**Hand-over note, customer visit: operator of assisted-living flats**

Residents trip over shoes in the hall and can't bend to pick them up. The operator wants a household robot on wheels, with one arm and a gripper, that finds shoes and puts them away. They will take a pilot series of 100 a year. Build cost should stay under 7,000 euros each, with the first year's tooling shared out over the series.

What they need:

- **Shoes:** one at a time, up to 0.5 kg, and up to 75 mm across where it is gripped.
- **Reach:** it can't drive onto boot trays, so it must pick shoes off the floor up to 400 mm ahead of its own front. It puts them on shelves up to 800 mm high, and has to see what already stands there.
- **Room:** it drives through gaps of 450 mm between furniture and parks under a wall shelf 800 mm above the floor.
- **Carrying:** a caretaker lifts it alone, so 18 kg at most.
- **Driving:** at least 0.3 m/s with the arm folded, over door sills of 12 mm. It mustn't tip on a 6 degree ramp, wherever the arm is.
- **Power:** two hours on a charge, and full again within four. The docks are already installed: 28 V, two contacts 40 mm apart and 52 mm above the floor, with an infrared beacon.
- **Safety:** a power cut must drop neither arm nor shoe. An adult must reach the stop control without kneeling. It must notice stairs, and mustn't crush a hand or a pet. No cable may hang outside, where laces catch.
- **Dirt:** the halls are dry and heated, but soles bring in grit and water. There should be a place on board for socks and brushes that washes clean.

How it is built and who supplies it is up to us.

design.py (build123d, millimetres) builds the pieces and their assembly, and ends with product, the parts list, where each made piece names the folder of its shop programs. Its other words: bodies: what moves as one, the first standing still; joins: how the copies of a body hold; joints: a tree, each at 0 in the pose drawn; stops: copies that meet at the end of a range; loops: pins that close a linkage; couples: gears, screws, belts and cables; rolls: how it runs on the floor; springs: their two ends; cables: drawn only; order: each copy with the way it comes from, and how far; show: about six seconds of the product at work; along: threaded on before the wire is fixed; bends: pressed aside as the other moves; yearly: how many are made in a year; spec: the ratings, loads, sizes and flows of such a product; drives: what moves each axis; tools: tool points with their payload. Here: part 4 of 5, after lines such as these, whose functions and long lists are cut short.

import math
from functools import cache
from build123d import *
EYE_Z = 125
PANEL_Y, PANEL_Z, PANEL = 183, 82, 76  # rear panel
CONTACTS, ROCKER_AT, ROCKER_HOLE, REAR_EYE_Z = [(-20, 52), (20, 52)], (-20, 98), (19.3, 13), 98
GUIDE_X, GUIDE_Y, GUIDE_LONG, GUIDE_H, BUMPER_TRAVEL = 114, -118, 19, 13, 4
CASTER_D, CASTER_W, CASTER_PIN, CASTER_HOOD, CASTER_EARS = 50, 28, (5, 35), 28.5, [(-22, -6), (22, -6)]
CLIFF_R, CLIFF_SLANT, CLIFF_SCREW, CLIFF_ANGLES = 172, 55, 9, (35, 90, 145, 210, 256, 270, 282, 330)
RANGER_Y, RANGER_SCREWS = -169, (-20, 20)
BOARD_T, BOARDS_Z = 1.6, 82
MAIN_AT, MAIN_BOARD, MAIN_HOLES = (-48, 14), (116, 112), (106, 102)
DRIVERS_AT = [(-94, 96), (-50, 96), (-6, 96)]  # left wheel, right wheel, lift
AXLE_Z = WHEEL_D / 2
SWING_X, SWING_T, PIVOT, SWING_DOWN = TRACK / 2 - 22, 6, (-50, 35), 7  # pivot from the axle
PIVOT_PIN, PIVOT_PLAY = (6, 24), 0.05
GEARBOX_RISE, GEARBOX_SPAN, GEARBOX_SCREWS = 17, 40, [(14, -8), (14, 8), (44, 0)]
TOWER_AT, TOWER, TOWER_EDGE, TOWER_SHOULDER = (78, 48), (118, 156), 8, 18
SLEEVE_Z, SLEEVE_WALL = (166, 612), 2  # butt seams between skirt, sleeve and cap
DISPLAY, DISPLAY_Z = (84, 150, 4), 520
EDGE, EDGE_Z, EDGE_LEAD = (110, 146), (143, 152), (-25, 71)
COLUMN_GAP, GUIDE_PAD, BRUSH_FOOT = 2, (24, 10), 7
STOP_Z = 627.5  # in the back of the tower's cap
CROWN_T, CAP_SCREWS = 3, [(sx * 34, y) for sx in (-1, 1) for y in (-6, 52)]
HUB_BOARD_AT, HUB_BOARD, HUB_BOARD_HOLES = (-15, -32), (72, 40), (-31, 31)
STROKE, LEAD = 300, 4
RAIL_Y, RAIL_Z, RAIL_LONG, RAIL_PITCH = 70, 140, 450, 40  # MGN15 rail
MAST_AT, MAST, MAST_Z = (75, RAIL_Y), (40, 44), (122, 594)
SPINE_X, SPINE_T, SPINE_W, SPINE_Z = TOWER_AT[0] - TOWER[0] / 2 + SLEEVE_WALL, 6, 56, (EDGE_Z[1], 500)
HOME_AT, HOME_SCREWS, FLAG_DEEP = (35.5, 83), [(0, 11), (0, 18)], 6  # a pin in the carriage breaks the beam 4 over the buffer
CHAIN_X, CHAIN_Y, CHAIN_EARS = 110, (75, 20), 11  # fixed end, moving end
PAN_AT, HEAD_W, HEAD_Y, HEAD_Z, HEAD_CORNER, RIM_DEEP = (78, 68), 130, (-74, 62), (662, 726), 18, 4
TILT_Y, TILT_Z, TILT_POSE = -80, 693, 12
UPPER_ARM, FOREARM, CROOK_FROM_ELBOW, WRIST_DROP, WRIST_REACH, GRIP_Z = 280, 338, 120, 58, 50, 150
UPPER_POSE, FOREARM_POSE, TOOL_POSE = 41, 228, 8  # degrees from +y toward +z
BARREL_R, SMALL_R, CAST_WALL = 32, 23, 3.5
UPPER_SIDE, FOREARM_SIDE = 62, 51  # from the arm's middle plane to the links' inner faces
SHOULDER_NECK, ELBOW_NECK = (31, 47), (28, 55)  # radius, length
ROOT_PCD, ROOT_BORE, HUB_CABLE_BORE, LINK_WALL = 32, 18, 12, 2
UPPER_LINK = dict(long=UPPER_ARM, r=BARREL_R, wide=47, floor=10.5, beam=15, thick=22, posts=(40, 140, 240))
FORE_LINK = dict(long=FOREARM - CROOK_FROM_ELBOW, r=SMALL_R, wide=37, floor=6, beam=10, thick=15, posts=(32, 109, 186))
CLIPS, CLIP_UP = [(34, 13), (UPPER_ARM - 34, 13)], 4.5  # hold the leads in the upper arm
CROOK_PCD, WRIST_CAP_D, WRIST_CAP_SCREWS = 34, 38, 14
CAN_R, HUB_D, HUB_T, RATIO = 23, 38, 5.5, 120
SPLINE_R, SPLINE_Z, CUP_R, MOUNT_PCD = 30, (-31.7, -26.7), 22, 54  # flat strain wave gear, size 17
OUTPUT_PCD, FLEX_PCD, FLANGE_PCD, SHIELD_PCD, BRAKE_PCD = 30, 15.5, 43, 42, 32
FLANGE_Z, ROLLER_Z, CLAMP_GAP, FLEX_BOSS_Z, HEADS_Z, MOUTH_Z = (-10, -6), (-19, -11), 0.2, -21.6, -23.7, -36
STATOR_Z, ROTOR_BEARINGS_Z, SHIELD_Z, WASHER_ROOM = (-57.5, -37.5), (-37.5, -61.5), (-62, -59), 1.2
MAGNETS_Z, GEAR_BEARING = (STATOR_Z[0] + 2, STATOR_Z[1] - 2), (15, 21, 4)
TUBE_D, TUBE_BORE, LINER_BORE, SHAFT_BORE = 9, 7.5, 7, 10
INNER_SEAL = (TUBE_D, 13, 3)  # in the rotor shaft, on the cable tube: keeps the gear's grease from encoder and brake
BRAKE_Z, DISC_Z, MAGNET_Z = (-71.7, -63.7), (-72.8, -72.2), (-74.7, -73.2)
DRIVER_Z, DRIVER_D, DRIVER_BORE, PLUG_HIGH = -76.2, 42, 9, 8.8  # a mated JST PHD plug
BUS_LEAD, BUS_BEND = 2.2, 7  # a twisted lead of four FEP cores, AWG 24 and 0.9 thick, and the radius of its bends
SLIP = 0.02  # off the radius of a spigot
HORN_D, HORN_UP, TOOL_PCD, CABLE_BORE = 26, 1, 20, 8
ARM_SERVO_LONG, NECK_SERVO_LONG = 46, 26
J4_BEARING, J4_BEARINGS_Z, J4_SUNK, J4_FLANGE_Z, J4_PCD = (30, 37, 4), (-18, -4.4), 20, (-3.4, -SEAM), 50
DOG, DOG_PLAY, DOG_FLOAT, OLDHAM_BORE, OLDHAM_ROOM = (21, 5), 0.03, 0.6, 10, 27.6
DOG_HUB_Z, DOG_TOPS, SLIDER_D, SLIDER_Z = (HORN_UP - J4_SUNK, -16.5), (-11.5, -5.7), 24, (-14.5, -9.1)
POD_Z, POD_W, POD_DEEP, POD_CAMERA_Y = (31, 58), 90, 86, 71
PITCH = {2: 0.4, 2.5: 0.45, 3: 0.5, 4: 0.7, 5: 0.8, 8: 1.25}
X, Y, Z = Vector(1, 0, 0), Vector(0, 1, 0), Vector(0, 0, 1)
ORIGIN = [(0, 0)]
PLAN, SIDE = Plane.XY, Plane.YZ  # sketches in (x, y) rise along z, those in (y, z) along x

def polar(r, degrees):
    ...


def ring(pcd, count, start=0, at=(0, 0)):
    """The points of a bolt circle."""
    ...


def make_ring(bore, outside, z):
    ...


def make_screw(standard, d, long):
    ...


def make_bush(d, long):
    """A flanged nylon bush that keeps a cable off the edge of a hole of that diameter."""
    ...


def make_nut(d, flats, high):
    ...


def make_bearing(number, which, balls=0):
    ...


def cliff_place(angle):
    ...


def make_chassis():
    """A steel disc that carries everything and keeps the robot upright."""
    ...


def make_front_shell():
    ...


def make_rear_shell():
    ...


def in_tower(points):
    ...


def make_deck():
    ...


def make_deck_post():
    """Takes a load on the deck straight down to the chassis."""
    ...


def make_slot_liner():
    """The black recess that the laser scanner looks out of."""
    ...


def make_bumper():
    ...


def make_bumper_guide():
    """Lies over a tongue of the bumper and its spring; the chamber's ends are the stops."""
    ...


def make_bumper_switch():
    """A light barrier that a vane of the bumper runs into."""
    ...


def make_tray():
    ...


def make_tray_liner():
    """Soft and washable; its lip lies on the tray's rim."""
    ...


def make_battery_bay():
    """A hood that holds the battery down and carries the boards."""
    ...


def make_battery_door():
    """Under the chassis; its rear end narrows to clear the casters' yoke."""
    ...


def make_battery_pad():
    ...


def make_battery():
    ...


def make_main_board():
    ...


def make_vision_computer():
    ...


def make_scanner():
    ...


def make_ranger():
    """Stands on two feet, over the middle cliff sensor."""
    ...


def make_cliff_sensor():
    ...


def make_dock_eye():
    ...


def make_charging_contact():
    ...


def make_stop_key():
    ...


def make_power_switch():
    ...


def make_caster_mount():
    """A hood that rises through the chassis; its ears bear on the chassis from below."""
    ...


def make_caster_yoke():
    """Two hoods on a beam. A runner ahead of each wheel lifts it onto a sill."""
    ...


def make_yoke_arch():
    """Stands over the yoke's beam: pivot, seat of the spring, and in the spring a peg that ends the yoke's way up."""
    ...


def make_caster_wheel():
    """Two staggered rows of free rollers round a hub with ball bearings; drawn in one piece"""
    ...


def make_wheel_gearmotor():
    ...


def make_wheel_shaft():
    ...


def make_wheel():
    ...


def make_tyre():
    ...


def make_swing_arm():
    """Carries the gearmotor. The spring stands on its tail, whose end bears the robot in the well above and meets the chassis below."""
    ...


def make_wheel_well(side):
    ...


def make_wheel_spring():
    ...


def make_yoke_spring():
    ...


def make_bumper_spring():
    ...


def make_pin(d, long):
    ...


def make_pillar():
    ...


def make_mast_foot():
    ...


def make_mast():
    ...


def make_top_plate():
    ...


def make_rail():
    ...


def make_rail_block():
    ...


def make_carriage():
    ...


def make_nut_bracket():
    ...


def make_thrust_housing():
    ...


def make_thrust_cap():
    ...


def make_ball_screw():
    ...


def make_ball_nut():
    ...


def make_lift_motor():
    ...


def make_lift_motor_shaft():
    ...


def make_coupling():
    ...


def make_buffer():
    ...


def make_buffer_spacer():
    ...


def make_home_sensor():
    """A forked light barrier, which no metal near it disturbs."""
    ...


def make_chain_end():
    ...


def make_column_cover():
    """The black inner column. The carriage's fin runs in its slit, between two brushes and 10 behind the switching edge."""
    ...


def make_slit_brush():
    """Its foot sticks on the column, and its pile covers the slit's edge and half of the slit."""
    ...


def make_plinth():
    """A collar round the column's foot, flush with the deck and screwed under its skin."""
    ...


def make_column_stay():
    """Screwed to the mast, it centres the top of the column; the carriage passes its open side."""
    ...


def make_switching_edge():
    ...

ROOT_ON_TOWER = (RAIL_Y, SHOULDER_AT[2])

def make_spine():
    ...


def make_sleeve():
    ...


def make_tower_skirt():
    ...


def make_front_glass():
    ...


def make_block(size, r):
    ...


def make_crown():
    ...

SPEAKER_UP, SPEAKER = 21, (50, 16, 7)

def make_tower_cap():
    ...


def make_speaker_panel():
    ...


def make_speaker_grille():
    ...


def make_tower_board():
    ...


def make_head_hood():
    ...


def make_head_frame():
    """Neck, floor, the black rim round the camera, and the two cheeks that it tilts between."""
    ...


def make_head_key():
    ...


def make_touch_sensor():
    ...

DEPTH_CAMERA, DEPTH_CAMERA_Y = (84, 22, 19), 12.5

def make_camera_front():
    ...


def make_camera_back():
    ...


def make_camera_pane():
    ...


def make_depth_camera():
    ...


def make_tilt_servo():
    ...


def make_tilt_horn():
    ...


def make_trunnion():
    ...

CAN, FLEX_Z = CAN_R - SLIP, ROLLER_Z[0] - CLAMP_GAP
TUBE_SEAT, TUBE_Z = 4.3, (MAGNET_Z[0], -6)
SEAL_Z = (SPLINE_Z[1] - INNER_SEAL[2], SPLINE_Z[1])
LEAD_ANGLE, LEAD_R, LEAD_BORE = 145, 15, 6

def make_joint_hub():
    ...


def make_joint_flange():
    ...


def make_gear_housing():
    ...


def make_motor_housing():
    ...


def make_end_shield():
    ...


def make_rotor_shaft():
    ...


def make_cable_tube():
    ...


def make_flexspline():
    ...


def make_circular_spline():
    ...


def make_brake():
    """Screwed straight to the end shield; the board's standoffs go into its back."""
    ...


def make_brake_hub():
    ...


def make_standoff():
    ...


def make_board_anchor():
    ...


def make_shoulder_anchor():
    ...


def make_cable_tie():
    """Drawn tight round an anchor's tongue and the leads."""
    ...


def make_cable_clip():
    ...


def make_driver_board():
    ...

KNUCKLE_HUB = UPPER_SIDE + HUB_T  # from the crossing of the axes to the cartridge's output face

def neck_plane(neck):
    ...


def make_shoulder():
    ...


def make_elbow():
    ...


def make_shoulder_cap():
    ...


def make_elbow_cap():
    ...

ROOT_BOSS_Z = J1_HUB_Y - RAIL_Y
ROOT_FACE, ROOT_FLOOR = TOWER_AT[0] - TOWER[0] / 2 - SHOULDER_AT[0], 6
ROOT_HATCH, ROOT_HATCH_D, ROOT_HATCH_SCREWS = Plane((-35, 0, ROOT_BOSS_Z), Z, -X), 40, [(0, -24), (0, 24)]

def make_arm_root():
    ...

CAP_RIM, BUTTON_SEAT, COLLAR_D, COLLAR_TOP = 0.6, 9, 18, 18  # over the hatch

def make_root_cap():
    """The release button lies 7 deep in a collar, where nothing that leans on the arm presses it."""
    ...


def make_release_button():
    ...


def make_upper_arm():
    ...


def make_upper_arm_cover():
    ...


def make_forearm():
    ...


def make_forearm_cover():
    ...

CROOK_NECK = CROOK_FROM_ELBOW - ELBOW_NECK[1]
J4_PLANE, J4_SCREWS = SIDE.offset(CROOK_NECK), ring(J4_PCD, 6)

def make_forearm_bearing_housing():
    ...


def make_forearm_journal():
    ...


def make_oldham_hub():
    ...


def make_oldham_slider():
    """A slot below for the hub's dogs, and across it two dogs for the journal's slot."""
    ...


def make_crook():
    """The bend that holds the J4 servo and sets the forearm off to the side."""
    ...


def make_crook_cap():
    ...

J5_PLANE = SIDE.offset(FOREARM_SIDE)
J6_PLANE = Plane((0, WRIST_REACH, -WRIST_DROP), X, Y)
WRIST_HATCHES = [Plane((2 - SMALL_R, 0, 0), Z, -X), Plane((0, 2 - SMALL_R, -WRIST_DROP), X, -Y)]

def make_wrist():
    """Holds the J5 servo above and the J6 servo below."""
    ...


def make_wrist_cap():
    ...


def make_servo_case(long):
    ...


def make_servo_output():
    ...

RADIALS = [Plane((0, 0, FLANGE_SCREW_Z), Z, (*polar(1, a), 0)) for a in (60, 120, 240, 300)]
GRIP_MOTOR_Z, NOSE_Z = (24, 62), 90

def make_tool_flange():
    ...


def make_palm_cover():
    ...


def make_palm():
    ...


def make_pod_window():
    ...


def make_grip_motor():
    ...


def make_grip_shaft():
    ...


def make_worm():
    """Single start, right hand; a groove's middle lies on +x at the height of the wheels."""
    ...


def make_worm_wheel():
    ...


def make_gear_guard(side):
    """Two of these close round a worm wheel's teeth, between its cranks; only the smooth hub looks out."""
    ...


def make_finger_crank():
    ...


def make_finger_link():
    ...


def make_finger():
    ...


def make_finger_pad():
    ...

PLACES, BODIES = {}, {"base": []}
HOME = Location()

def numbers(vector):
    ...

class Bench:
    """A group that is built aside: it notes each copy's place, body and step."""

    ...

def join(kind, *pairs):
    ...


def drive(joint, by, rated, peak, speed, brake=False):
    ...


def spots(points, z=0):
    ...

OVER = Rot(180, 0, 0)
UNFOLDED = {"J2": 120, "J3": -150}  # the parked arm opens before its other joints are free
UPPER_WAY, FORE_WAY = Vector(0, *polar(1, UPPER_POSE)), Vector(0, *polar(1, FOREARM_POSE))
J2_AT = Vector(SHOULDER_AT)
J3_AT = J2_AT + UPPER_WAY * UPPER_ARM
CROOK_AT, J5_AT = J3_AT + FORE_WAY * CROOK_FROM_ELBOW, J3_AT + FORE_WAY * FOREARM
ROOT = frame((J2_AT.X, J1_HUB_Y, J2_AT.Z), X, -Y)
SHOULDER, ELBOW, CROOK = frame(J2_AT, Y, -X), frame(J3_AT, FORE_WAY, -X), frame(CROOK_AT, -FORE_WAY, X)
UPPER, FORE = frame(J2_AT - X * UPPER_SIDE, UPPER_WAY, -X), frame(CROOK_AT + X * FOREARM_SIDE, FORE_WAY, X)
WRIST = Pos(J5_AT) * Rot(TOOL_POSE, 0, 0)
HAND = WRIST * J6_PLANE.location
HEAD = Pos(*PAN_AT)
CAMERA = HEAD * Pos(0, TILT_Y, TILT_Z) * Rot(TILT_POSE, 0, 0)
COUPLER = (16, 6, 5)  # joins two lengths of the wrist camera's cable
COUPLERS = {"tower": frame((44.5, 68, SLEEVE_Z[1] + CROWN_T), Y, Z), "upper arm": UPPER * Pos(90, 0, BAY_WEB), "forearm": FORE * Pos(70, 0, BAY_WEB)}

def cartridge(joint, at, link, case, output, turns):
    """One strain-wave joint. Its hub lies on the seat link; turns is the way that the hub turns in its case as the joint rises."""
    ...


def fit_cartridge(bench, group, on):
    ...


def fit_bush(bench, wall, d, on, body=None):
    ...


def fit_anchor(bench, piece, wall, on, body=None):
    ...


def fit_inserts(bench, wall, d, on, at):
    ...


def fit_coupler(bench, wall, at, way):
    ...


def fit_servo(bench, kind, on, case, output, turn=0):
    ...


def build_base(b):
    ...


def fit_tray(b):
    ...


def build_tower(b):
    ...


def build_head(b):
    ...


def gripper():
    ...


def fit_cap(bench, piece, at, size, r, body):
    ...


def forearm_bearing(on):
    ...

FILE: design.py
def forearm():
    """From the elbow's housing to the fingers."""
    w = Bench("wrist", "wrist", WRIST)
    w.put("Wrist")
    j5, j6 = fit_servo(w, "Arm", J5_PLANE, "wrist", "forearm", FOREARM_POSE - TOOL_POSE), fit_servo(w, "Arm", J6_PLANE, "wrist", "hand")
    for hatch in WRIST_HATCHES:
        w.put("Wrist cap", hatch.location, hatch.z_dir)
        w.screws("TAPPING 2.2x6.5", 1.5, ring(2 * WRIST_CAP_SCREWS, 2), on=hatch)
    fit_bush(w, w.put("Tool flange", J6_PLANE.location, Y, "hand"), 10, J6_PLANE.offset(6), "hand")
    w.screws("ISO4762 M3x10", 6, ring(TOOL_PCD, 4, 45), on=J6_PLANE, body="hand")
    w.take(gripper(), Y)
    for radial in RADIALS:
        w.screws("ISO10642 M3x8", SMALL_R - 0.3, ORIGIN, on=Plane(J6_PLANE.location * radial.location), body="hand")
    b, flat, floor = Bench("forearm", "forearm"), Plane(FORE), FORE_LINK["floor"]
    crook = b.put("Crook", CROOK)
    roll = Plane(CROOK * J4_PLANE.location)
    fit_inserts(b, crook, 3, flat, ring(CROOK_PCD, 4, 45))
    fit_inserts(b, crook, 2, roll.offset(J4_FLANGE_Z[0]), J4_SCREWS)
    j4 = fit_servo(b, "Arm", roll.offset(-J4_SUNK), "forearm", "elbow")
    b.put("Oldham hub", roll.location, roll.z_dir, "elbow")
    b.screws("ISO7380 M3x8", DOG_HUB_Z[1], ring(TOOL_PCD, 4, 45), on=roll, body="elbow")
    b.put("Oldham slider", roll.location, roll.z_dir, "elbow")
    b.take(forearm_bearing(roll), roll.z_dir)
    b.screws("ISO10642 M2x8", J4_FLANGE_Z[1], J4_SCREWS, on=roll)
    b.put("Journal shim", roll.location, roll.z_dir, "elbow")  # picked to take up the bearings' end play
    fit_cap(b, "Crook cap", CROOK, "TAPPING 2.2x6.5", SMALL_R, "forearm")
    neck = Plane(ELBOW * neck_plane(ELBOW_NECK).location)
    fit_bush(b, b.put("Elbow", ELBOW, -FORE_WAY, "elbow"), "10x14", neck.offset(floor), "elbow")  # lines the journal too
    b.screws("ISO4762 M3x12", floor, ring(TOOL_PCD, 4, 45), on=neck, body="elbow")
    j3 = Plane(ELBOW * Pos(0, 0, KNUCKLE_HUB))
    fit_cartridge(b, cartridge("J3", j3.location, UPPER * Pos(UPPER_ARM, 0), "elbow", "upper arm", 1), j3)
    fit_cap(b, "Elbow cap", ELBOW, "ISO7380 M2.5x6", BARREL_R, "elbow")
    beam = b.put("Forearm", FORE, X)
    fit_bush(b, beam, 10, Plane(FORE * Pos(FORE_LINK["long"], 0, floor)))
    fit_coupler(b, beam, COUPLERS["forearm"], X)
    b.screws("ISO7380 M3x12", floor, ring(CROOK_PCD, 4, 45), on=flat)
    b.take(w, -X)
    b.screws("ISO7380 M3x10", floor, ring(TOOL_PCD, 4, 45, (FORE_LINK["long"], 0)), on=flat)
    b.put("Forearm cover", FORE, X)
    b.screws("ISO10642 M3x14", FORE_LINK["thick"], [(x, 0) for x in FORE_LINK["posts"]], on=flat)
    b.hinge("J4", "elbow", "forearm", J3_AT + FORE_WAY * ELBOW_NECK[1], FORE_WAY, (-150, 150), after=UNFOLDED)
    b.hinge("J5", "forearm", "wrist", J5_AT + X * FOREARM_SIDE, X, (-230, 5), after=UNFOLDED)
    w.hinge("J6", "wrist", "hand", J6_PLANE.origin, Y, (-150, 150), after={**UNFOLDED, "J5": -140})
    drive("J4", reversed(j4), 2, 5, 120)
    drive("J5", reversed(j5), 2, 5, 120)
    drive("J6", j6, 2, 5, 150)
    return b


def build_arm(b):
    floor, flat, neck = UPPER_LINK["floor"], Plane(UPPER), Plane(SHOULDER * neck_plane(SHOULDER_NECK).location)
    b.put("Arm root", ROOT, -X, "tower")
    b.screws("ISO4762 M4x14", SPINE_X - SLEEVE_WALL - ROOT_FLOOR, ring(ROOT_PCD, 6, 0, ROOT_ON_TOWER), -1, SIDE, "tower")
    fit_cartridge(b, cartridge("J1", ROOT, neck.location, "tower", "shoulder", 1), Plane(ROOT))
    k = Bench("root cap", "tower", ROOT, 40)
    k.put("Root cap")
    k.put("Release button", ROOT_HATCH.offset(BUTTON_SEAT).location, -X)
    k.put("Release button nut", ROOT_HATCH.offset(BUTTON_SEAT - 3).location * OVER, X)
    b.take(k, -X)
    b.screws("ISO7380 M2.5x6", 1.5, ROOT_HATCH_SCREWS, on=Plane(ROOT * ROOT_HATCH.location), body="tower")
    fit_anchor(b, "Shoulder anchor", b.put("Shoulder", SHOULDER, -Y, "shoulder"), neck.offset(floor), "shoulder")
    b.screws("ISO4762 M3x10", floor, ring(OUTPUT_PCD, 6), on=neck, body="shoulder")
    j2 = Plane(SHOULDER * Pos(0, 0, KNUCKLE_HUB))
    fit_cartridge(b, cartridge("J2", j2.location, UPPER, "shoulder", "upper arm", -1), j2)
    fit_cap(b, "Shoulder cap", SHOULDER, "ISO7380 M2.5x6", BARREL_R, "shoulder")
    a = Bench("arm", "upper arm")
    beam = a.put("Upper arm", UPPER)
    for x in (0, UPPER_ARM):
        fit_bush(a, beam, 12, Plane(UPPER * Pos(x, 0, floor)))
    fit_coupler(a, beam, COUPLERS["upper arm"], -X)
    join("glue", *[(clip, beam) for clip in a.put("Cable clip", [UPPER * p for p in spots(CLIPS, floor)], -X)])  # self-adhesive
    a.take(forearm(), X)
    a.screws("ISO4762 M3x10", floor, ring(OUTPUT_PCD, 6, 0, (UPPER_ARM, 0)), on=flat)
    b.take(a)
    b.detour(X * -12, Y * -400)
    b.screws("ISO4762 M3x10", floor, ring(OUTPUT_PCD, 6), on=flat, body="upper arm")
    b.put("Upper arm cover", UPPER, -X, "upper arm")
    b.screws("ISO10642 M3x16", UPPER_LINK["thick"], [(x, 0) for x in UPPER_LINK["posts"]], on=flat, body="upper arm")
    b.hinge("J1", "tower", "shoulder", ROOT.position, -Y, (-30, 120), after=UNFOLDED)
    b.hinge("J2", "shoulder", "upper arm", J2_AT - X * UPPER_SIDE, X, (-5, 195), after={"J3": -150, "lift": STROKE})
    b.hinge("J3", "upper arm", "elbow", J3_AT - X * UPPER_SIDE, X, (-187, 3), after={"J5": -120, "lift": STROKE})


ROBOT = Bench("robot", "base", reach=200)
for stage in (build_base, build_tower, fit_tray, build_head, build_arm):
    stage(ROBOT)

# ================================================================ wiring
# A cable stands for a bundle of cores, whose contacts go into their plug after it is threaded through a joint
# Sockets, in each board's own coordinates
DRIVER_PLUGS = {"in": polar(15.8, 60), "out": polar(15.8, 300), "motor": polar(16.5, 180), "brake": polar(9.6, 125), "sensors": polar(9.3, 60)}
MAIN_PLUGS = {"battery": (21, -49), "pack": (9, -51), "computer": (38, -50), "scanner": (-2, -51), "ranger": (-14, -51), "eye": (-25, -51), "cliff 270": (-36, -51),
              "cliff 256": (-53, -40), "cliff 210": (-53, -29), "left bumper": (-53, -18), "cliff 145": (-53, -7), "cliff 90": (-53, 4), "rear eye": (-53, 15),
              "cliff 282": (53, -40), "cliff 330": (53, -29), "right bumper": (53, -18), "home": (53, 3), "cliff 35": (53, 14),
              "dock": (-40, 50), "switch": (24, -24), "drivers": (6, 50), "signals": (22, 50), "tower": (38, 48)}
TOWER_PLUGS = {"trunk": (21, 13), "signals": (7, 16), "stop": (-3, 16), "neck": (-13, 16), "arm": (-27, 16), "release": (-31, 8),
               "head": (20, -15), "edge": (7, -15), "display": (-4, -15), "speaker": (-20, -15)}
CABLES = []


def via(body, at, *points):
    return [(body, (at * Pos(*p)).position) for p in points]


def base(*points):
    return via("base", HOME, *points)


def tower(*points):
    return via("tower", HOME, *points)


def plug(body, board, spot, high=4, rise=10):
    """From a socket straight up."""
    return via(body, board, (*spot, BOARD_T + high), (*spot, BOARD_T + high + rise))


def cable(d, *runs, finish="black rubber"):
    stations = [station for run in runs for station in run]
    points = [p for _, p in stations]
    legs = [(b - a).normalized() for a, b in zip(points, points[1:])]
    spans = [(b - a).length for a, b in zip(points, points[1:])]
    ways = [legs[0], *((a * m + b * n).normalized() for a, b, m, n in zip(legs, legs[1:], spans, spans[1:])), legs[-1]]
    CABLES.append({"d": d, "finish": finish, "through": [[body, numbers(p), numbers(w)] for (body, p), w in zip(stations, ways)]})


def lead(*runs):
    """One lead of the arm's bus: straight from corner to corner, and round each corner on BUS_BEND."""
    corners = [corner for run in runs for corner in run]
    legs = [(b - a).normalized() for (_, a), (_, b) in zip(corners, corners[1:])]
    stations = [(*corners[0], legs[0])]
    for (body, p), come, go in zip(corners[1:], legs, legs[1:]):
        half = math.radians(come.get_angle(go)) / 2
        reach, bulge = BUS_BEND * math.tan(half), BUS_BEND * (1 / math.cos(half) - 1)
        stations += [(body, p - come * reach, come), (body, p + (go - come).normalized() * bulge, (come + go).normalized()), (body, p + go * reach, go)]
    stations.append((*corners[-1], legs[-1]))
    CABLES.append({"d": BUS_LEAD, "finish": "black rubber", "through": [[body, numbers(p), numbers(w)] for body, p, w in stations]})


def main_plug(name, pin=0):
    return plug("base", Pos(*MAIN_AT, BOARDS_Z) * Pos(pin, 0), MAIN_PLUGS[name])


def shelf_plug(k, name, pin=0):
    return plug("base", Pos(*DRIVERS_AT[k], BOARDS_Z) * Pos(pin, 0), DRIVER_PLUGS[name])


def tower_plug(name, pin=0):
    return plug("tower", Pos(*in_tower([HUB_BOARD_AT])[0], SLEEVE_Z[1] + CROWN_T + 5) * Pos(pin, 0), TOWER_PLUGS[name], rise=7)


def wire_base():
    for name, d, x, colour in (("battery", 4, -24, "red rubber"), ("pack", 1.5, -33, "black rubber")):
        cable(d, base((x, -10.5, 50), (x, -30, 50), (x, -47, 66), (x - 2, -56, 92), (x - 3, -47, 108)), main_plug(name)[::-1], finish=colour)
    for pin in (-2, 2):
        x = ROCKER_AT[0] + 1.5 * pin
        cable(2.5, main_plug("switch", pin), base((x - 6, 20, 114), (x - 12, 85, 120), (x - 4, 135, 104), (x, 155, 98), (x, PANEL_Y - 17, 98)), finish="red rubber")
    cable(2, main_plug("rear eye"), base((-92, 52, 116), (-46, 100, 120), (-4, 140, 102), (0, 158, REAR_EYE_Z), (0, PANEL_Y - 11, REAR_EYE_Z)))
    for (x, z), colour in zip(CONTACTS, ("red rubber", "black rubber")):
        cable(2, main_plug("dock", x / 16), base((-76 + x / 5, 80, 110), (-26 + x / 5, 124, 96), (x, 142, 78), (x, 158, z + 6), (x, PANEL_Y - 10, z)), finish=colour)
    cable(3.5, main_plug("computer"), base((-10, -46, 108), (-10, -56, 94), (-10, -46, 64), (-10, -43, 48), (-10, -56, 39)))
    cable(3, main_plug("scanner"), base((-50, -47, 106), (-46, -60, 84), (-26, -112, 77), (0, -124, 76), (0, -132, 76)))
    cable(3, main_plug("ranger"), base((-62, -47, 106), (-56, -61, 80), (-40, -110, 60), (-14, -140, 45), (0, RANGER_Y + 7, 43)))
    cable(2, main_plug("eye"), base((-68, -48, 116), (-50, -72, 122), (-8, -150, 123), (0, -166, EYE_Z), (0, -178, EYE_Z)))
    ways = {35: [(22, 56, 104), (104, 74, 70)], 90: [(-104, 40, 110), (-96, 118, 104), (-44, 138, 84), (-8, 158, 72)], 145: [(-110, 26, 108), (-118, 64, 90)],
            210: [(-104, -34, 112), (-112, -60, 82), (-132, -78, 70)], 256: [(-99, -44, 108), (-96, -61, 82), (-70, -108, 68), (-50, -138, 62)],
            270: [(-80, -46, 106), (-66, -60, 80), (-34, -114, 52)], 282: [(16, -42, 106), (56, -62, 80), (62, -108, 68), (46, -140, 62)],
            330: [(20, -32, 110), (68, -64, 82), (132, -78, 72)]}
    for angle in CLIFF_ANGLES:
        cable(2, main_plug(f"cliff {angle}"), base(*ways[angle]), via("base", cliff_place(angle), (-12, 0, 22), (-12, 0, 11), (-10, 0, 6), (-5, 0, 4)))
    for s, side, way in ((-1, "left", [(-104, -26, 114), (-102, -60, 82)]), (1, "right", [(22, -24, 110), (62, -64, 78)])):
        cable(2, main_plug(f"{side} bumper"), base(*way, (s * 104, -90, 54), (s * GUIDE_X, -104, 47), (s * GUIDE_X, GUIDE_Y + 6, 47)))
    cable(2, main_plug("home"), base((6, 44, 114), (8, 72, 122)), via("base", Pos(*HOME_AT, MAST_Z[0]), (-15, 0, 3), (-4, 0, 3)))
    cable(4, main_plug("drivers"), base((-20, 86, 112)), shelf_plug(2, "in")[::-1])
    for k in (0, 1):
        cable(4, shelf_plug(k + 1, "out"), base((DRIVERS_AT[k][0] + 30, 96, 110)), shelf_plug(k, "in")[::-1])
    cable(1, shelf_plug(0, "out", -3), via("base", Pos(*DRIVERS_AT[0]), (*DRIVER_PLUGS["out"], 101)), shelf_plug(0, "out", 3)[::-1])  # the link that ends the bus
    y, z = polar(GEARBOX_SPAN, 180 - GEARBOX_RISE)
    for name, d, up in (("motor", 3, 3), ("sensors", 2, -3)):
        can = AXLE_Z + z + up
        cable(d, shelf_plug(0, name), base((-100, 70, 118 + up), (-54, -30, 118 + up), (-42, -48, 90), (-44, y - 4, can + 8)), via("left swing", HOME, (56 - SWING_X, y, can)))
        cable(d, shelf_plug(1, name), base((-50, 70, 120 + up), (0, -5, 118 + up), (34, y, 88), (46, y, can + 6)), via("right swing", HOME, (SWING_X - 56, y, can)))
    for name, d, x in (("motor", 3, 50), ("sensors", 2, 58), ("brake", 2, 66)):
        cable(d, shelf_plug(2, name), base((8, 80, 78 + x / 2), (36, x + 8, 84), (x, 46, 54), (x, 30 - abs(x - 58) / 5, 48)))


CHAIN_BEND, CHAIN_LOW = (CHAIN_Y[0] - CHAIN_Y[1]) / 2, 385
CHAIN_LOOP = [(CHAIN_X, sum(CHAIN_Y) / 2 + y, CHAIN_LOW + z) for y, z in (polar(CHAIN_BEND, a) for a in (0, -45, -90, -135, -180))]


def up_the_mast(y):
    """Through the mast and the energy chain into the tower's cap; y sets the cables side by side."""
    fixed, moving = CHAIN_Y
    rising = base((66, RAIL_Y + y, 92), (MAST_AT[0], RAIL_Y + y, 110), (MAST_AT[0], RAIL_Y + y, 604), (92, 73 + y, 620), (CHAIN_X, fixed + y, 604), *CHAIN_LOOP[:3])
    return rising + tower(*CHAIN_LOOP[3:], (CHAIN_X, moving - y, 580), (CHAIN_X, moving - y, 618), (104, 21 - y, 638))


def from_computer(x):
    return base((x, -56, 39), (20, -30, 44), (20, 18, 56), (36, 38, 66), (50, 68, 78)) + up_the_mast(3)


def wire_tower():
    fixed, moving = (CHAIN_X, CHAIN_Y[0], MAST_Z[1] - 22), (CHAIN_X, CHAIN_Y[1], SLEEVE_Z[1] - 22)
    cable(12, base(fixed, *CHAIN_LOOP[:3]), tower(*CHAIN_LOOP[3:], moving), finish="black plastic")  # a round energy chain
    cable(5, main_plug("tower"), base((6, 62, 110), (40, 66, 88)), up_the_mast(-3), tower((92, 25, 645)), tower_plug("trunk")[::-1])
    cable(3, main_plug("signals"), base((0, 66, 112), (40, 68, 86)), up_the_mast(0), tower((88, 28, 646)), tower_plug("signals")[::-1])
    back = TOWER_AT[1] + TOWER[1] / 2
    cable(2.5, tower_plug("stop"), tower((56, 42, 636), (54, 70, 632), (62, 88, 629), (74, 93, STOP_Z), (TOWER_AT[0], back - 26, STOP_Z)))
    x, y = in_tower([EDGE_LEAD])[0]
    cable(1.5, tower_plug("edge"), tower((62, 16, 641), (52, 40, 635), (52, 100, 628), (x, y + 1.5, 616), (x, y + 1.5, 590), (x, y + 1.5, 190), (x, y, EDGE_Z[1])))
    display = tower((51, -3, 638), (49, -13, 622), (50, -14, 606), (56, -19, 596), (62, -23, 590))
    cable(3, tower_plug("display"), display)
    cable(2.5, from_computer(4), tower((88, 12, 645), (64, 5, 644)), display)
    for pin, colour in ((1, "red rubber"), (-1, "black rubber")):
        x = 75 - 3 * pin
        cable(1, tower_plug("speaker", pin), tower((54, 4 - pin, 640 - 2 * pin), (x, -3, 630), (x, -10.2, 625)), finish=colour)
    cable(3, tower_plug("neck"), tower((58, 38, 637), (58, 48, 624), (63, 57, 618), (68, 62, 626.4)))
    neck = tower((88, 18, 640), (84, 42, 626), (80, 54, 615), (78, 65, 618), (*PAN_AT, 630))
    head = via("head", HEAD, (0, 0, 664), (0, -12, 682), (0, -48, TILT_Z - 8))
    cable(3, from_computer(12), tower((94, 24, 642)), neck[1:], head, via("camera", CAMERA, (0, 12, -6), (0, -DEPTH_CAMERA_Y, 0)))
    cable(3, tower_plug("head"), neck, head, via("camera", CAMERA, (2, 16, -8), (10, 6, -7), (22, 0, -5), (32, 0, 0)))
    cable(2.5, tower_plug("head"), neck, via("head", HEAD, (0, 0, 664), (2, 4, 700), (0, 0, HEAD_Z[1] - 4)))


def wire_arm():
    j1, j2, j3 = ROOT, SHOULDER * Pos(0, 0, KNUCKLE_HUB), ELBOW * Pos(0, 0, KNUCKLE_HUB)
    j4_back, j5_back, j6_back = CROOK_NECK - J4_SUNK - ARM_SERVO_LONG, FOREARM_SIDE - ARM_SERVO_LONG, WRIST_REACH - ARM_SERVO_LONG
    face, span = DRIVER_Z - BOARD_T, FORE_LINK["long"]
    arch, run = face - PLUG_HIGH - BUS_BEND, UPPER_LINK["floor"] + CLIP_UP + 0.7

    def socket(name, high=PLUG_HIGH):
        """Out of the top of a mated plug."""
        x, y = DRIVER_PLUGS[name]
        return [(x, -y, face - 4), (x, -y, face - high)]

    def in_tube(name, k):
        """Three leads (-1, 0, 1) and the coaxial cable (2) lie round the tube's axis."""
        x, y = DRIVER_PLUGS[name]
        return polar(1.6, math.degrees(math.atan2(y, -x)) - 90 * k)

    def from_plug(case, at, name, k):
        x, y = DRIVER_PLUGS[name]
        return via(case, at, *[(x + k * y / 4, k * x / 4 - y, z) for z in (face - 4, arch)])

    def through(case, output, at, name, k, beyond):
        """From a driver's socket in one bow to the anchor, along the cable tube and out of the hub."""
        return from_plug(case, at, name, k) + via(case, at, (*in_tube(name, k), arch)) + via(output, at, (*in_tube(name, k), beyond))

    def coax_through(case, output, at, name):
        x, y = in_tube(name, 2)
        return via(case, at, (x, y, face - 5), (x, y, TUBE_Z[0])) + via(output, at, (x, y, -2), (x, y, 3))

    def coupler(body, end):
        return via(body, COUPLERS[body], (end * COUPLER[0] / 2, 0, 2.5), (end * (COUPLER[0] / 2 + 5), 0, 2.5))[::end]

    for case, at in (("tower", j1), ("shoulder", j2), ("elbow", j3)):
        leads = [(*polar(r, LEAD_ANGLE), z) for r, z in ((LEAD_R, STATOR_Z[0]), (LEAD_R, BRAKE_Z[1] - 1), (20.5, DRIVER_Z), (21.5, face - PLUG_HIGH))]
        cable(3, via(case, at, *leads, (*polar(18, 162), arch + 1), *socket("motor")[::-1]), finish="red rubber")
        cable(1.2, via(case, at, *leads, (-10, 0, arch), *socket("sensors")[::-1]))
        cable(1.2, via(case, at, (*polar(18.5, 215), -68), (*polar(22, 215), -74), (*polar(21.5, 215), face - 4), (*polar(15, 222), face - 10), *socket("brake", 6)[::-1]))

    # The ways from joint to joint
    root = tower((36, 48, 636), (31, 66, 626), (30, RAIL_Y, 606), (24, RAIL_Y, 520), (24, RAIL_Y, 478), (15, RAIL_Y, 467), (-36, 72, 464))
    tubes = ("tower", "shoulder", j1, "out"), ("shoulder", "upper arm", j2, "out"), ("elbow", "upper arm", j3, "in")
    (near, side), (far, _) = CLIPS
    fore = via("forearm", FORE, (0, 0, -10), (3, 0, 7), (14, 3, 10), (32, 9, 9.5), (109, 9, 9.5), (span - 32, 9, 9.5), (span - 12, 0, 10.5), (span - 2, 0, 7), (span, 0, -2))
    fore += via("wrist", WRIST, (j5_back - 2, 0, 0))
    drop = via("wrist", WRIST, (-6, -4, -18), (-5, -10, -36))
    hand = via("wrist", WRIST, (0, j6_back - 2, -WRIST_DROP)) + via("hand", HAND, (0, 0, 6))

    # Supply and bus, from driver to driver
    cable(4, tower_plug("arm"), root, via("tower", j1, *socket("in")[::-1]))
    cable(2, tower_plug("release"), root, via("tower", j1, (-10, 0, ROOT_BOSS_Z), (-28, 0, ROOT_BOSS_Z)))
    for k in (-1, 0, 1):
        apart = k * BUS_LEAD
        lead(through(*tubes[0], k, 16.5), via("shoulder", j2, (25, 3 + apart, arch)), from_plug("shoulder", j2, "in", k)[::-1])
        lead(through(*tubes[1], k, run - HUB_T), via("upper arm", UPPER, (near - 10, side + apart, run), (far + 10, side + apart, run)),
             through(*tubes[2], k, run - HUB_T)[::-1])
    for k in (-1, 1):
        y, back = k * BUS_LEAD / 2, j4_back - BUS_BEND - 0.5
        lead(from_plug("elbow", j3, "out", k), via("elbow", j3, (20, -y, arch), (38, -y, -KNUCKLE_HUB)),
             via("forearm", CROOK, (back, -y, 0), (back, -y, 14.5), (j4_back, -y, 14.5)))
    cable(3, via("forearm", CROOK, (j4_back, -10, 5), (j4_back - 10, -7, 14), (-5, -2, 28)), fore, via("wrist", WRIST, (j5_back - 12, 6, 0), (j5_back, 12, 0)))
    cable(3, via("wrist", WRIST, (j5_back, 0, -11)), drop, via("wrist", WRIST, (0, -5, 11 - WRIST_DROP), (0, j6_back, 11 - WRIST_DROP)))
    cable(3, via("wrist", WRIST, (12, j6_back, -WRIST_DROP), (6, j6_back - 12, -WRIST_DROP)), hand, via("hand", HAND, (0, 0, GRIP_MOTOR_Z[0])))

    # The wrist camera's coaxial cable, with its supply, runs through all six joints in four lengths; their 3.5 mm plugs pass the bores
    cable(1.5, from_computer(20), tower((88, 24, 645), (60, 40, 636), (50, 50, 622)), coupler("tower", -1))
    tube_1, tube_2, tube_3 = (coax_through(*tube) for tube in tubes)
    low = run - 2
    cable(1.5, coupler("tower", 1), tower((39, 86, 622), (32, 78, 620)), root[2:], tube_1,
          via("shoulder", SHOULDER, (32, 0, -1), (25, 8, -10), (21, 6, -21), (11, 3, -23)), tube_2,
          via("upper arm", UPPER, (7, 4, low), (near - 10, side, low), (near + 8, side, low), (62, 4, 9)), coupler("upper arm", -1))
    cable(1.5, coupler("upper arm", 1), via("upper arm", UPPER, (132, 8, low), (far - 8, side, low), (far + 10, side, low), (UPPER_ARM - 7, 4, low)), tube_3[::-1],
          via("elbow", ELBOW, (11, -1, -23), (22, -4, -18), (30, -4, -4), (42, 0, 1.6), (52, 0, 1.6)),
          via("forearm", CROOK, (j4_back + 8, 0, -1.6), (j4_back - 2, 0, -1.6), (j4_back - 10, 4, 9), (-5, 2, 28)), fore[:4], coupler("forearm", -1))
    cable(1.5, coupler("forearm", 1), fore[4:], via("wrist", WRIST, (-5, -1, -6)), drop, via("wrist", WRIST, (-1, j6_back - 11, 5 - WRIST_DROP)), hand,
          via("hand", HAND, (0, 8, 18), (0, 13, 34), (0, 22, 42), (0, POD_CAMERA_Y - 9, 44)))


for harness in (wire_base, wire_tower, wire_arm):
    harness()

# ================================================================ pieces
PA12, ALU, EXTRUDED, CAST, STEEL = "PA12", "aluminium 6061-T6", "aluminium 6063-T6", "aluminium A356", "steel C45"
LIGHT, GRAPHITE, DARK, BLACK = "#b9b3a8 paint", "#2f3032 paint", "#262627 paint", "#0e0e10 paint"
ANODISED, SMOKED, RAW, SLATE = "black anodised", "#17171a plastic", "#202022 plastic", "#5c6a72"
WHEEL_MOTOR = "brushless gear motor 24 V 15 W, spur gearbox 40:1, Hall sensors, two sealed ball bearings"
GUIDE = "linear guide MGN15C, rail 450 with two blocks"
SPINDLE = "ball screw 10 x 4 with flange nut SFK1004 and machined ends"
LIFT_MOTOR = "brushless motor 42 mm 24 V 40 W 0.125 N m with encoder and a power-off brake for 12 V"
NECK_SERVO = "hollow bus servo 32 x 27, 24 V 4 W, 0.5 N m, absolute encoder"
ARM_SERVO = "hollow bus servo 32 x 47, 24 V 12 W, 200:1, 2 N m, absolute encoder"
TILT = "bus servo 20 x 26 x 24, 24 V 2 W, 200:1, absolute encoder"
ROLLER = "crossed roller bearing 20 x 36 x 8"
THIN_BEARING = "thin ball bearing 6706, 30 x 37 x 4"
SEALED_BEARING = "sealed thin ball bearing 6702-2RS, 15 x 21 x 4"
WAVE = "flat strain wave gear set size 17, 120:1, 16 N m rated, 37 peak, boss drilled to order"
FRAMELESS = "frameless brushless motor 38 x 20, 24 V 50 W 0.2 N m, with Hall sensors"
BRAKE = "spring-applied brake 37 x 8, 12 V 4 W, 0.25 N m"
GRIP_MOTOR = "gear motor 16 mm 24 V 3 W, planetary 64:1, 0.15 N m, with encoder and bus driver"


def inside(d, at, start, end, pitch=None, on=PLAN):
    return [{"male": False, "d": d, "pitch": pitch or PITCH[d], "from": numbers(on.from_local_coords((x, y, start))),
             "to": numbers(on.from_local_coords((x, y, end)))} for x, y in at]


def outside(d, start, end, pitch=None):
    return [{**thread, "male": True} for thread in inside(d, ORIGIN, start, end, pitch)]


def made(folder, material, finish, **more):
    return {"folder": folder, "material": material, "finish": finish, **more}


def bought(name, finish=None, grams=None, threads=None):
    return {key: value for key, value in dict(bought=name, finish=finish, grams=grams, threads=threads).items() if value}


def copies(name, piece):
    return [place * piece for place in PLACES[name]]


HORN_THREADS = inside(3, ring(TOOL_PCD, 4, 45), HORN_UP, HORN_UP - 7)

if __name__ == "__main__":
    assembly = Compound(children=[
        *copies("Chassis", make_chassis()),  # Chassis
        *copies("Front shell", make_front_shell()),  # Front shell
        *copies("Rear shell", make_rear_shell()),  # Rear shell
        *copies("Deck", make_deck()),  # Deck
        *copies("Deck post", make_deck_post()),  # Deck post
        *copies("Slot liner", make_slot_liner()),  # Slot liner
        *copies("Bumper", make_bumper()),  # Bumper
        *copies("Bumper guide", make_bumper_guide()),  # Bumper guide
        *copies("Tray", make_tray()),  # Tray
        *copies("Tray liner", make_tray_liner()),  # Tray liner
        *copies("Battery bay", make_battery_bay()),  # Battery bay
        *copies("Battery door", make_battery_door()),  # Battery door
        *copies("Battery pad", make_battery_pad()),  # Battery pad
        *copies("Main board", make_main_board()),  # Main board
        *copies("Charging contact", make_charging_contact()),  # Charging contact
        *copies("Caster mount", make_caster_mount()),  # Caster mount
        *copies("Caster yoke", make_caster_yoke()),  # Caster yoke
        *copies("Yoke arch", make_yoke_arch()),  # Yoke arch
        *copies("Swing arm", make_swing_arm()),  # Swing arm
        *copies("Wheel well left", make_wheel_well(-1)),  # Wheel well left
        *copies("Wheel well right", make_wheel_well(1)),  # Wheel well right
        *copies("Wheel", make_wheel()),  # Wheel
        *copies("Tyre", make_tyre()),  # Tyre
        *copies("Pillar", make_pillar()),  # Pillar
        *copies("Mast foot", make_mast_foot()),  # Mast foot
        *copies("Mast", make_mast()),  # Mast
        *copies("Top plate", make_top_plate()),  # Top plate
        *copies("Carriage", make_carriage()),  # Carriage
        *copies("Nut bracket", make_nut_bracket()),  # Nut bracket
        *copies("Thrust housing", make_thrust_housing()),  # Thrust housing
        *copies("Thrust cap", make_thrust_cap()),  # Thrust cap
        *copies("Plinth", make_plinth()),  # Plinth
        *copies("Column cover", make_column_cover()),  # Column cover
        *copies("Column stay", make_column_stay()),  # Column stay
        *copies("Spine", make_spine()),  # Spine
        *copies("Sleeve", make_sleeve()),  # Sleeve
        *copies("Tower skirt", make_tower_skirt()),  # Tower skirt
        *copies("Front glass", make_front_glass()),  # Front glass
        *copies("Crown", make_crown()),  # Crown
        *copies("Tower board", make_tower_board()),  # Tower board
        *copies("Tower cap", make_tower_cap()),  # Tower cap
        *copies("Speaker panel", make_speaker_panel()),  # Speaker panel
        *copies("Speaker grille", make_speaker_grille()),  # Speaker grille
        *copies("Head frame", make_head_frame()),  # Head frame
        *copies("Head hood", make_head_hood()),  # Head hood
        *copies("Head key", make_head_key()),  # Head key
        *copies("Camera front", make_camera_front()),  # Camera front
        *copies("Camera back", make_camera_back()),  # Camera back
        *copies("Camera pane", make_camera_pane()),  # Camera pane
        *copies("Trunnion", make_trunnion()),  # Trunnion
        *copies("Arm root", make_arm_root()),  # Arm root
        *copies("Root cap", make_root_cap()),  # Root cap
        *copies("Shoulder", make_shoulder()),  # Shoulder
        *copies("Shoulder cap", make_shoulder_cap()),  # Shoulder cap
        *copies("Upper arm", make_upper_arm()),  # Upper arm
        *copies("Upper arm cover", make_upper_arm_cover()),  # Upper arm cover
        *copies("Elbow", make_elbow()),  # Elbow
        *copies("Elbow cap", make_elbow_cap()),  # Elbow cap
        *copies("Crook", make_crook()),  # Crook
        *copies("Crook cap", make_crook_cap()),  # Crook cap
        *copies("Forearm bearing housing", make_forearm_bearing_housing()),  # Forearm bearing housing
        *copies("Forearm journal", make_forearm_journal()),  # Forearm journal
        *copies("Oldham hub", make_oldham_hub()),  # Oldham hub
        *copies("Oldham slider", make_oldham_slider()),  # Oldham slider
        *copies("Forearm", make_forearm()),  # Forearm
        *copies("Forearm cover", make_forearm_cover()),  # Forearm cover
        *copies("Wrist", make_wrist()),  # Wrist
        *copies("Wrist cap", make_wrist_cap()),  # Wrist cap
        *copies("Joint hub", make_joint_hub()),  # Joint hub
        *copies("Joint flange", make_joint_flange()),  # Joint flange
        *copies("Gear housing", make_gear_housing()),  # Gear housing
        *copies("Motor housing", make_motor_housing()),  # Motor housing
        *copies("End shield", make_end_shield()),  # End shield
        *copies("Rotor shaft", make_rotor_shaft()),  # Rotor shaft
        *copies("Cable tube", make_cable_tube()),  # Cable tube
        *copies("Board anchor", make_board_anchor()),  # Board anchor
        *copies("Shoulder anchor", make_shoulder_anchor()),  # Shoulder anchor
        *copies("Driver board", make_driver_board()),  # Driver board
        *copies("Tool flange", make_tool_flange()),  # Tool flange
        *copies("Palm", make_palm()),  # Palm
        *copies("Palm cover", make_palm_cover()),  # Palm cover
        *copies("Pod window", make_pod_window()),  # Pod window
        *copies("Worm", make_worm()),  # Worm
        *copies("Worm wheel", make_worm_wheel()),  # Worm wheel
        *copies("Gear guard", make_gear_guard(-1)),  # Gear guard
        *copies("Gear guard lid", make_gear_guard(1)),  # Gear guard lid
        *copies("Finger crank", make_finger_crank()),  # Finger crank
        *copies("Finger link", make_finger_link()),  # Finger link
        *copies("Finger", make_finger()),  # Finger
        *copies("Finger pad", make_finger_pad()),  # Finger pad
        *copies("Bumper spring", make_bumper_spring()),  # Bumper spring
        *copies("Wheel spring", make_wheel_spring()),  # Wheel spring
        *copies("Yoke spring", make_yoke_spring()),  # Yoke spring
        *copies("Battery", make_battery()),  # Battery
        *copies("Vision computer", make_vision_computer()),  # Vision computer
        *copies("Laser scanner", make_scanner()),  # Laser scanner
        *copies("Obstacle sensor", make_ranger()),  # Obstacle sensor
        *copies("Cliff sensor", make_cliff_sensor()),  # Cliff sensor
        *copies("Dock eye", make_dock_eye()),  # Dock eye
        *copies("Bumper switch", make_bumper_switch()),  # Bumper switch
        *copies("Power switch", make_power_switch()),  # Power switch

        *copies("Stop key", make_stop_key()),  # Stop key
        *copies("Stop key nut", make_nut(16, 19, 3)),  # Stop key nut
        *copies("Caster wheel", make_caster_wheel()),  # Caster wheel
        *copies("Wheel gearmotor", make_wheel_gearmotor()),  # Wheel gearmotor
        *copies("Wheel shaft", make_wheel_shaft()),  # Wheel shaft
        *copies("Rail", make_rail()),  # Rail
        *copies("Rail block", make_rail_block()),  # Rail block
        *copies("Ball screw", make_ball_screw()),  # Ball screw
        *copies("Ball nut", make_ball_nut()),  # Ball nut
        *copies("Lift motor", make_lift_motor()),  # Lift motor
        *copies("Lift motor shaft", make_lift_motor_shaft()),  # Lift motor shaft
        *copies("Coupling", make_coupling()),  # Coupling
        *copies("Buffer", make_buffer()),  # Buffer
        *copies("Buffer spacer", make_buffer_spacer()),  # Buffer spacer
        *copies("Switching edge", make_switching_edge()),  # Switching edge
        *copies("Slit brush", make_slit_brush()),  # Slit brush
        *copies("Guide pad", make_block((*GUIDE_PAD, COLUMN_GAP), 1)),  # Guide pad
        *copies("Home sensor", make_home_sensor()),  # Home sensor
        *copies("Chain end", make_chain_end()),  # Chain end
        *copies("Coax coupler", make_block(COUPLER, 1)),  # Coax coupler
        *copies("Cable bush 6", make_bush(LEAD_BORE, 5.5)),  # Cable bush 6
        *copies("Cable bush 10", make_bush(CABLE_BORE + 2, 4.5)),  # Cable bush 10
        *copies("Cable bush 10x14", make_bush(OLDHAM_BORE, 14)),  # Cable bush 10x14
        *copies("Cable bush 12", make_bush(HUB_CABLE_BORE, 4.5)),  # Cable bush 12
        *copies("Tube liner", make_ring(LINER_BORE, TUBE_BORE - 2 * SLIP, (TUBE_Z[0], 0))),  # Tube liner
        *copies("Cable tie", make_cable_tie()),  # Cable tie
        *copies("Cable clip", make_cable_clip()),  # Cable clip
        *copies("Touch sensor", make_touch_sensor()),  # Touch sensor
        *copies("Board spacer", make_ring(3.2, 6, (0, 5))),  # Board spacer
        *copies("Standoff", make_standoff()),  # Standoff
        *copies("Display", make_block(DISPLAY, 1)),  # Display
        *copies("Speaker", make_block(SPEAKER, 5)),  # Speaker
        *copies("Neck servo", make_servo_case(NECK_SERVO_LONG)),  # Neck servo
        *copies("Neck servo output", make_servo_output()),  # Neck servo output
        *copies("Tilt servo", make_tilt_servo()),  # Tilt servo
        *copies("Tilt horn", make_tilt_horn()),  # Tilt horn
        *copies("Depth camera", make_depth_camera()),  # Depth camera
        *copies("Release button", make_release_button()),  # Release button
        *copies("Release button nut", make_nut(12, 14, 2.5)),  # Release button nut
        *copies("Output bearing outer", make_ring(28.06, 36, ROLLER_Z)),  # Output bearing outer
        *copies("Output bearing inner", make_ring(20, 28, ROLLER_Z)),  # Output bearing inner
        *copies("Lip seal", make_ring(25.06, 32, (ROLLER_Z[1] + 0.5, FLANGE_Z[1] - 0.5))),  # Lip seal
        *copies("Inner seal", make_ring(INNER_SEAL[0] + 0.06, INNER_SEAL[1], SEAL_Z)),  # Inner seal
        *copies("Bearing shim", make_ring(20.1, 26, (FLEX_Z, ROLLER_Z[0]))),  # Bearing shim
        *copies("Journal shim", make_ring(J4_BEARING[0] + 0.1, 32, (J4_BEARINGS_Z[1] + J4_BEARING[2], 0))),  # Journal shim
        *copies("Flexspline", make_flexspline()),  # Flexspline
        *copies("Circular spline", make_circular_spline()),  # Circular spline
        *copies("Wave generator", make_ring(GEAR_BEARING[0] - 0.03, 2 * CUP_R - 1.5, SPLINE_Z)),  # Wave generator
        *copies("Joint stator", make_ring(23.6, 37.94, STATOR_Z)),  # Joint stator
        *copies("Joint rotor", make_ring(14.86, 22.8, (STATOR_Z[0] + 2, STATOR_Z[1] - 2))),  # Joint rotor
        *copies("Wave washer", make_ring(16, 20.8, (0, WASHER_ROOM))),  # Wave washer
        *copies("Joint brake", make_brake()),  # Joint brake
        *copies("Brake hub", make_brake_hub()),  # Brake hub
        *copies("Motor encoder ring", make_ring(14.06, 25, DISC_Z)),  # Motor encoder ring
        *copies("Output encoder ring", make_ring(2 * TUBE_SEAT + 0.04, 16, MAGNET_Z)),  # Output encoder ring
        *copies("Arm servo", make_servo_case(ARM_SERVO_LONG)),  # Arm servo
        *copies("Arm servo output", make_servo_output()),  # Arm servo output
        *copies("Grip motor", make_grip_motor()),  # Grip motor
        *copies("Grip motor shaft", make_grip_shaft()),  # Grip motor shaft
        *copies("Wrist camera", make_block((76, 18, 23), 4)),  # Wrist camera
        *copies("Insert M2", make_ring(2, 3, (-4, 0))),  # Insert M2
        *copies("Insert M3", make_ring(3, 4, (-6, 0))),  # Insert M3
        *copies("Nut M4", make_nut(4, 7, 3.2)),  # Nut M4
        *copies("Lock nut", make_nut(8, 13, 4)),  # Lock nut
        *copies("Pivot pin", make_pin(*PIVOT_PIN)),  # Pivot pin
        *copies("Caster pin", make_pin(*CASTER_PIN)),  # Caster pin
        *copies("Dowel 3x10", make_pin(3, 10)),  # Dowel 3x10
        *copies("Dowel 3x16", make_pin(3, 16)),  # Dowel 3x16
        *copies("Dowel 3x24", make_pin(3, 24)),  # Dowel 3x24
        *copies("Rotor bearing outer", make_bearing("6801", "outer", balls=0.8)),  # Rotor bearing outer
        *copies("Rotor bearing inner", make_bearing("6801", "inner", balls=0.8)),  # Rotor bearing inner
        *copies("Sealed bearing outer", make_bearing("6702", "outer", balls=0.6)),  # Sealed bearing outer
        *copies("Sealed bearing inner", make_bearing("6702", "inner", balls=0.6)),  # Sealed bearing inner
        *copies("Screw bearing outer", make_bearing("608", "outer", balls=1)),  # Screw bearing outer
        *copies("Screw bearing inner", make_bearing("608", "inner", balls=1)),  # Screw bearing inner
        *copies("Tilt bearing outer", make_bearing("688", "outer")),  # Tilt bearing outer
        *copies("Tilt bearing inner", make_bearing("688", "inner")),  # Tilt bearing inner
        *copies("Worm bearing outer", make_bearing("624", "outer")),  # Worm bearing outer
        *copies("Worm bearing inner", make_bearing("624", "inner")),  # Worm bearing inner
        *copies("Forearm bearing outer", make_bearing("6706", "outer")),  # Forearm bearing outer
        *copies("Forearm bearing inner", make_bearing("6706", "inner")),  # Forearm bearing inner
        *copies("Sunk screw M2x6", make_screw("ISO10642", 2, 6)),  # Sunk screw M2x6
        *copies("Sunk screw M2x8", make_screw("ISO10642", 2, 8)),  # Sunk screw M2x8
        *copies("Sunk screw M2.5x10", make_screw("ISO10642", 2.5, 10)),  # Sunk screw M2.5x10
        *copies("Sunk screw M3x8", make_screw("ISO10642", 3, 8)),  # Sunk screw M3x8
        *copies("Sunk screw M3x12", make_screw("ISO10642", 3, 12)),  # Sunk screw M3x12
        *copies("Sunk screw M3x14", make_screw("ISO10642", 3, 14)),  # Sunk screw M3x14
        *copies("Sunk screw M3x16", make_screw("ISO10642", 3, 16)),  # Sunk screw M3x16
        *copies("Sunk screw M4x16", make_screw("ISO10642", 4, 16)),  # Sunk screw M4x16
        *copies("Set screw M3x3", make_screw("ISO4026", 3, 3)),  # Set screw M3x3
        *copies("Set screw M3x6", make_screw("ISO4026", 3, 6)),  # Set screw M3x6
        *copies("Set screw M5x6", make_screw("ISO4026", 5, 6)),  # Set screw M5x6
        *copies("Cap screw M2x4", make_screw("ISO4762", 2, 4)),  # Cap screw M2x4
        *copies("Cap screw M2x8", make_screw("ISO4762", 2, 8)),  # Cap screw M2x8
        *copies("Cap screw M2x10", make_screw("ISO4762", 2, 10)),  # Cap screw M2x10
        *copies("Cap screw M2.5x8", make_screw("ISO4762", 2.5, 8)),  # Cap screw M2.5x8
        *copies("Cap screw M3x8", make_screw("ISO4762", 3, 8)),  # Cap screw M3x8
        *copies("Cap screw M3x10", make_screw("ISO4762", 3, 10)),  # Cap screw M3x10
        *copies("Cap screw M3x12", make_screw("ISO4762", 3, 12)),  # Cap screw M3x12
        *copies("Cap screw M3x20", make_screw("ISO4762", 3, 20)),  # Cap screw M3x20
        *copies("Cap screw M3x60", make_screw("ISO4762", 3, 60)),  # Cap screw M3x60
        *copies("Cap screw M4x14", make_screw("ISO4762", 4, 14)),  # Cap screw M4x14
        *copies("Cap screw M4x16", make_screw("ISO4762", 4, 16)),  # Cap screw M4x16
        *copies("Cap screw M5x12", make_screw("ISO4762", 5, 12)),  # Cap screw M5x12
        *copies("Cap screw M5x20", make_screw("ISO4762", 5, 20)),  # Cap screw M5x20
        *copies("Button screw M2.5x6", make_screw("ISO7380", 2.5, 6)),  # Button screw M2.5x6
        *copies("Button screw M3x5", make_screw("ISO7380", 3, 5)),  # Button screw M3x5
        *copies("Button screw M3x6", make_screw("ISO7380", 3, 6)),  # Button screw M3x6
        *copies("Button screw M3x8", make_screw("ISO7380", 3, 8)),  # Button screw M3x8
        *copies("Button screw M3x10", make_screw("ISO7380", 3, 10)),  # Button screw M3x10
        *copies("Button screw M3x12", make_screw("ISO7380", 3, 12)),  # Button screw M3x12
        *copies("Button screw M4x12", make_screw("ISO7380", 4, 12)),  # Button screw M4x12
        *copies("Button screw M4x16", make_screw("ISO7380", 4, 16)),  # Button screw M4x16
        *copies("Tapping screw 2.2x6.5", make_screw("TAPPING", 2.2, 6.5)),  # Tapping screw 2.2x6.5
        *copies("Tapping screw 2.2x9.5", make_screw("TAPPING", 2.2, 9.5)),  # Tapping screw 2.2x9.5
        *copies("Tapping screw 2.9x9.5", make_screw("TAPPING", 2.9, 9.5)),  # Tapping screw 2.9x9.5
        *copies("Tapping screw 2.9x13", make_screw("TAPPING", 2.9, 13)),  # Tapping screw 2.9x13
    ])

product = {
    "name": "Shoe-tidying mobile arm robot",
    "yearly": 100,  # a pilot series
    "pieces": {
        "Chassis": made("chassis", "mild steel S235", BLACK),
        "Front shell": made("front_shell", "ABS", LIGHT),
        "Rear shell": made("rear_shell", "ABS", LIGHT),
        "Deck": made("deck", "ABS", LIGHT),
        "Deck post": made("deck_post", ALU, "aluminium"),
        "Slot liner": made("slot_liner", PA12, BLACK),
        "Bumper": made("bumper", PA12, GRAPHITE),
        "Bumper guide": made("bumper_guide", PA12, RAW),
        "Tray": made("tray", "ABS", LIGHT),
        "Tray liner": made("tray_liner", "silicone", SLATE + " rubber"),
        "Battery bay": made("battery_bay", PA12, RAW),
        "Battery door": made("battery_door", "mild steel S235", BLACK),
        "Battery pad": made("battery_pad", "foam", "black foam"),
        "Main board": made("main_board", "FR4", "green"),
        "Charging contact": made("charging_contact", "brass C360", "nickel", threads=outside(4, -2, -10)),
        "Caster mount": made("caster_mount", PA12, RAW),
        "Caster yoke": made("caster_yoke", PA12, RAW),
        "Yoke arch": made("yoke_arch", PA12, RAW),
        "Swing arm": made("swing_arm", ALU, "aluminium"),
        "Wheel well left": made("wheel_well_left", PA12, RAW),
        "Wheel well right": made("wheel_well_right", PA12, RAW),
        "Wheel": made("wheel", PA12, RAW),
        "Tyre": made("tyre", "rubber NR", "black rubber"),
        "Pillar": made("pillar", ALU, "aluminium"),
        "Mast foot": made("mast_foot", ALU, "aluminium"),
        "Mast": made("mast", EXTRUDED, "aluminium"),
        "Top plate": made("top_plate", ALU, "aluminium"),
        "Carriage": made("carriage", ALU, "aluminium"),
        "Nut bracket": made("nut_bracket", ALU, "aluminium"),
        "Thrust housing": made("thrust_housing", ALU, "aluminium"),
        "Thrust cap": made("thrust_cap", ALU, "aluminium"),
        "Plinth": made("plinth", PA12, BLACK),
        "Column cover": made("column_cover", "aluminium 5052-H32", BLACK),
        "Column stay": made("column_stay", PA12, RAW),
        "Spine": made("spine", ALU, "aluminium"),
        "Sleeve": made("sleeve", EXTRUDED, LIGHT),
        "Tower skirt": made("tower_skirt", PA12, LIGHT),
        "Front glass": made("front_glass", "acrylic", SMOKED),
        "Crown": made("crown", ALU, "aluminium"),
        "Tower board": made("tower_board", "FR4", "green"),
        "Tower cap": made("tower_cap", PA12, LIGHT),
        "Speaker panel": made("speaker_panel", "acrylic", SMOKED),
        "Speaker grille": made("speaker_grille", PA12, GRAPHITE),
        "Head frame": made("head_frame", PA12, BLACK),
        "Head hood": made("head_hood", PA12, LIGHT),
        "Head key": made("head_key", "acrylic", LIGHT),
        "Camera front": made("camera_front", PA12, BLACK),
        "Camera back": made("camera_back", PA12, BLACK),
        "Camera pane": made("camera_pane", "acrylic", SMOKED),
        "Trunnion": made("trunnion", STEEL, "steel"),
        "Arm root": made("arm_root", CAST, DARK),
        "Root cap": made("root_cap", PA12, DARK),
        "Shoulder": made("shoulder", CAST, DARK),
        "Shoulder cap": made("shoulder_cap", PA12, DARK),
        "Upper arm": made("upper_arm", ALU, DARK),
        "Upper arm cover": made("upper_arm_cover", PA12, DARK),
        "Elbow": made("elbow", CAST, DARK),
        "Elbow cap": made("elbow_cap", PA12, DARK),
        "Crook": made("crook", PA12, DARK),
        "Crook cap": made("crook_cap", PA12, DARK),
        "Forearm bearing housing": made("forearm_bearing_housing", ALU, DARK),
        "Forearm journal": made("forearm_journal", ALU, "aluminium"),
        "Oldham hub": made("oldham_hub", "aluminium 7075-T6", "aluminium"),
        "Oldham slider": made("oldham_slider", "phosphor bronze", "bronze"),
        "Forearm": made("forearm", ALU, DARK),
        "Forearm cover": made("forearm_cover", PA12, DARK),
        "Wrist": made("wrist", PA12, DARK),
        "Wrist cap": made("wrist_cap", PA12, DARK),
        "Joint hub": made("joint_hub", "aluminium 7075-T6", "aluminium"),
        "Joint flange": made("joint_flange", ALU, ANODISED),
        "Gear housing": made("gear_housing", ALU, DARK),
        "Motor housing": made("motor_housing", ALU, "aluminium"),
        "End shield": made("end_shield", ALU, "aluminium"),
        "Rotor shaft": made("rotor_shaft", STEEL, "steel"),
        "Cable tube": made("cable_tube", "stainless steel 304", "steel"),
        "Board anchor": made("board_anchor", PA12, RAW),
        "Shoulder anchor": made("shoulder_anchor", PA12, RAW),
        "Driver board": made("driver_board", "FR4", "green"),
        "Tool flange": made("tool_flange", ALU, "aluminium"),
        "Palm": made("palm", PA12, DARK),
        "Palm cover": made("palm_cover", PA12, DARK),
        "Pod window": made("pod_window", "acrylic", "clear"),
        "Worm": made("worm", STEEL, "steel"),
        "Worm wheel": made("worm_wheel", "phosphor bronze", "bronze"),
        "Gear guard": made("gear_guard", PA12, RAW),
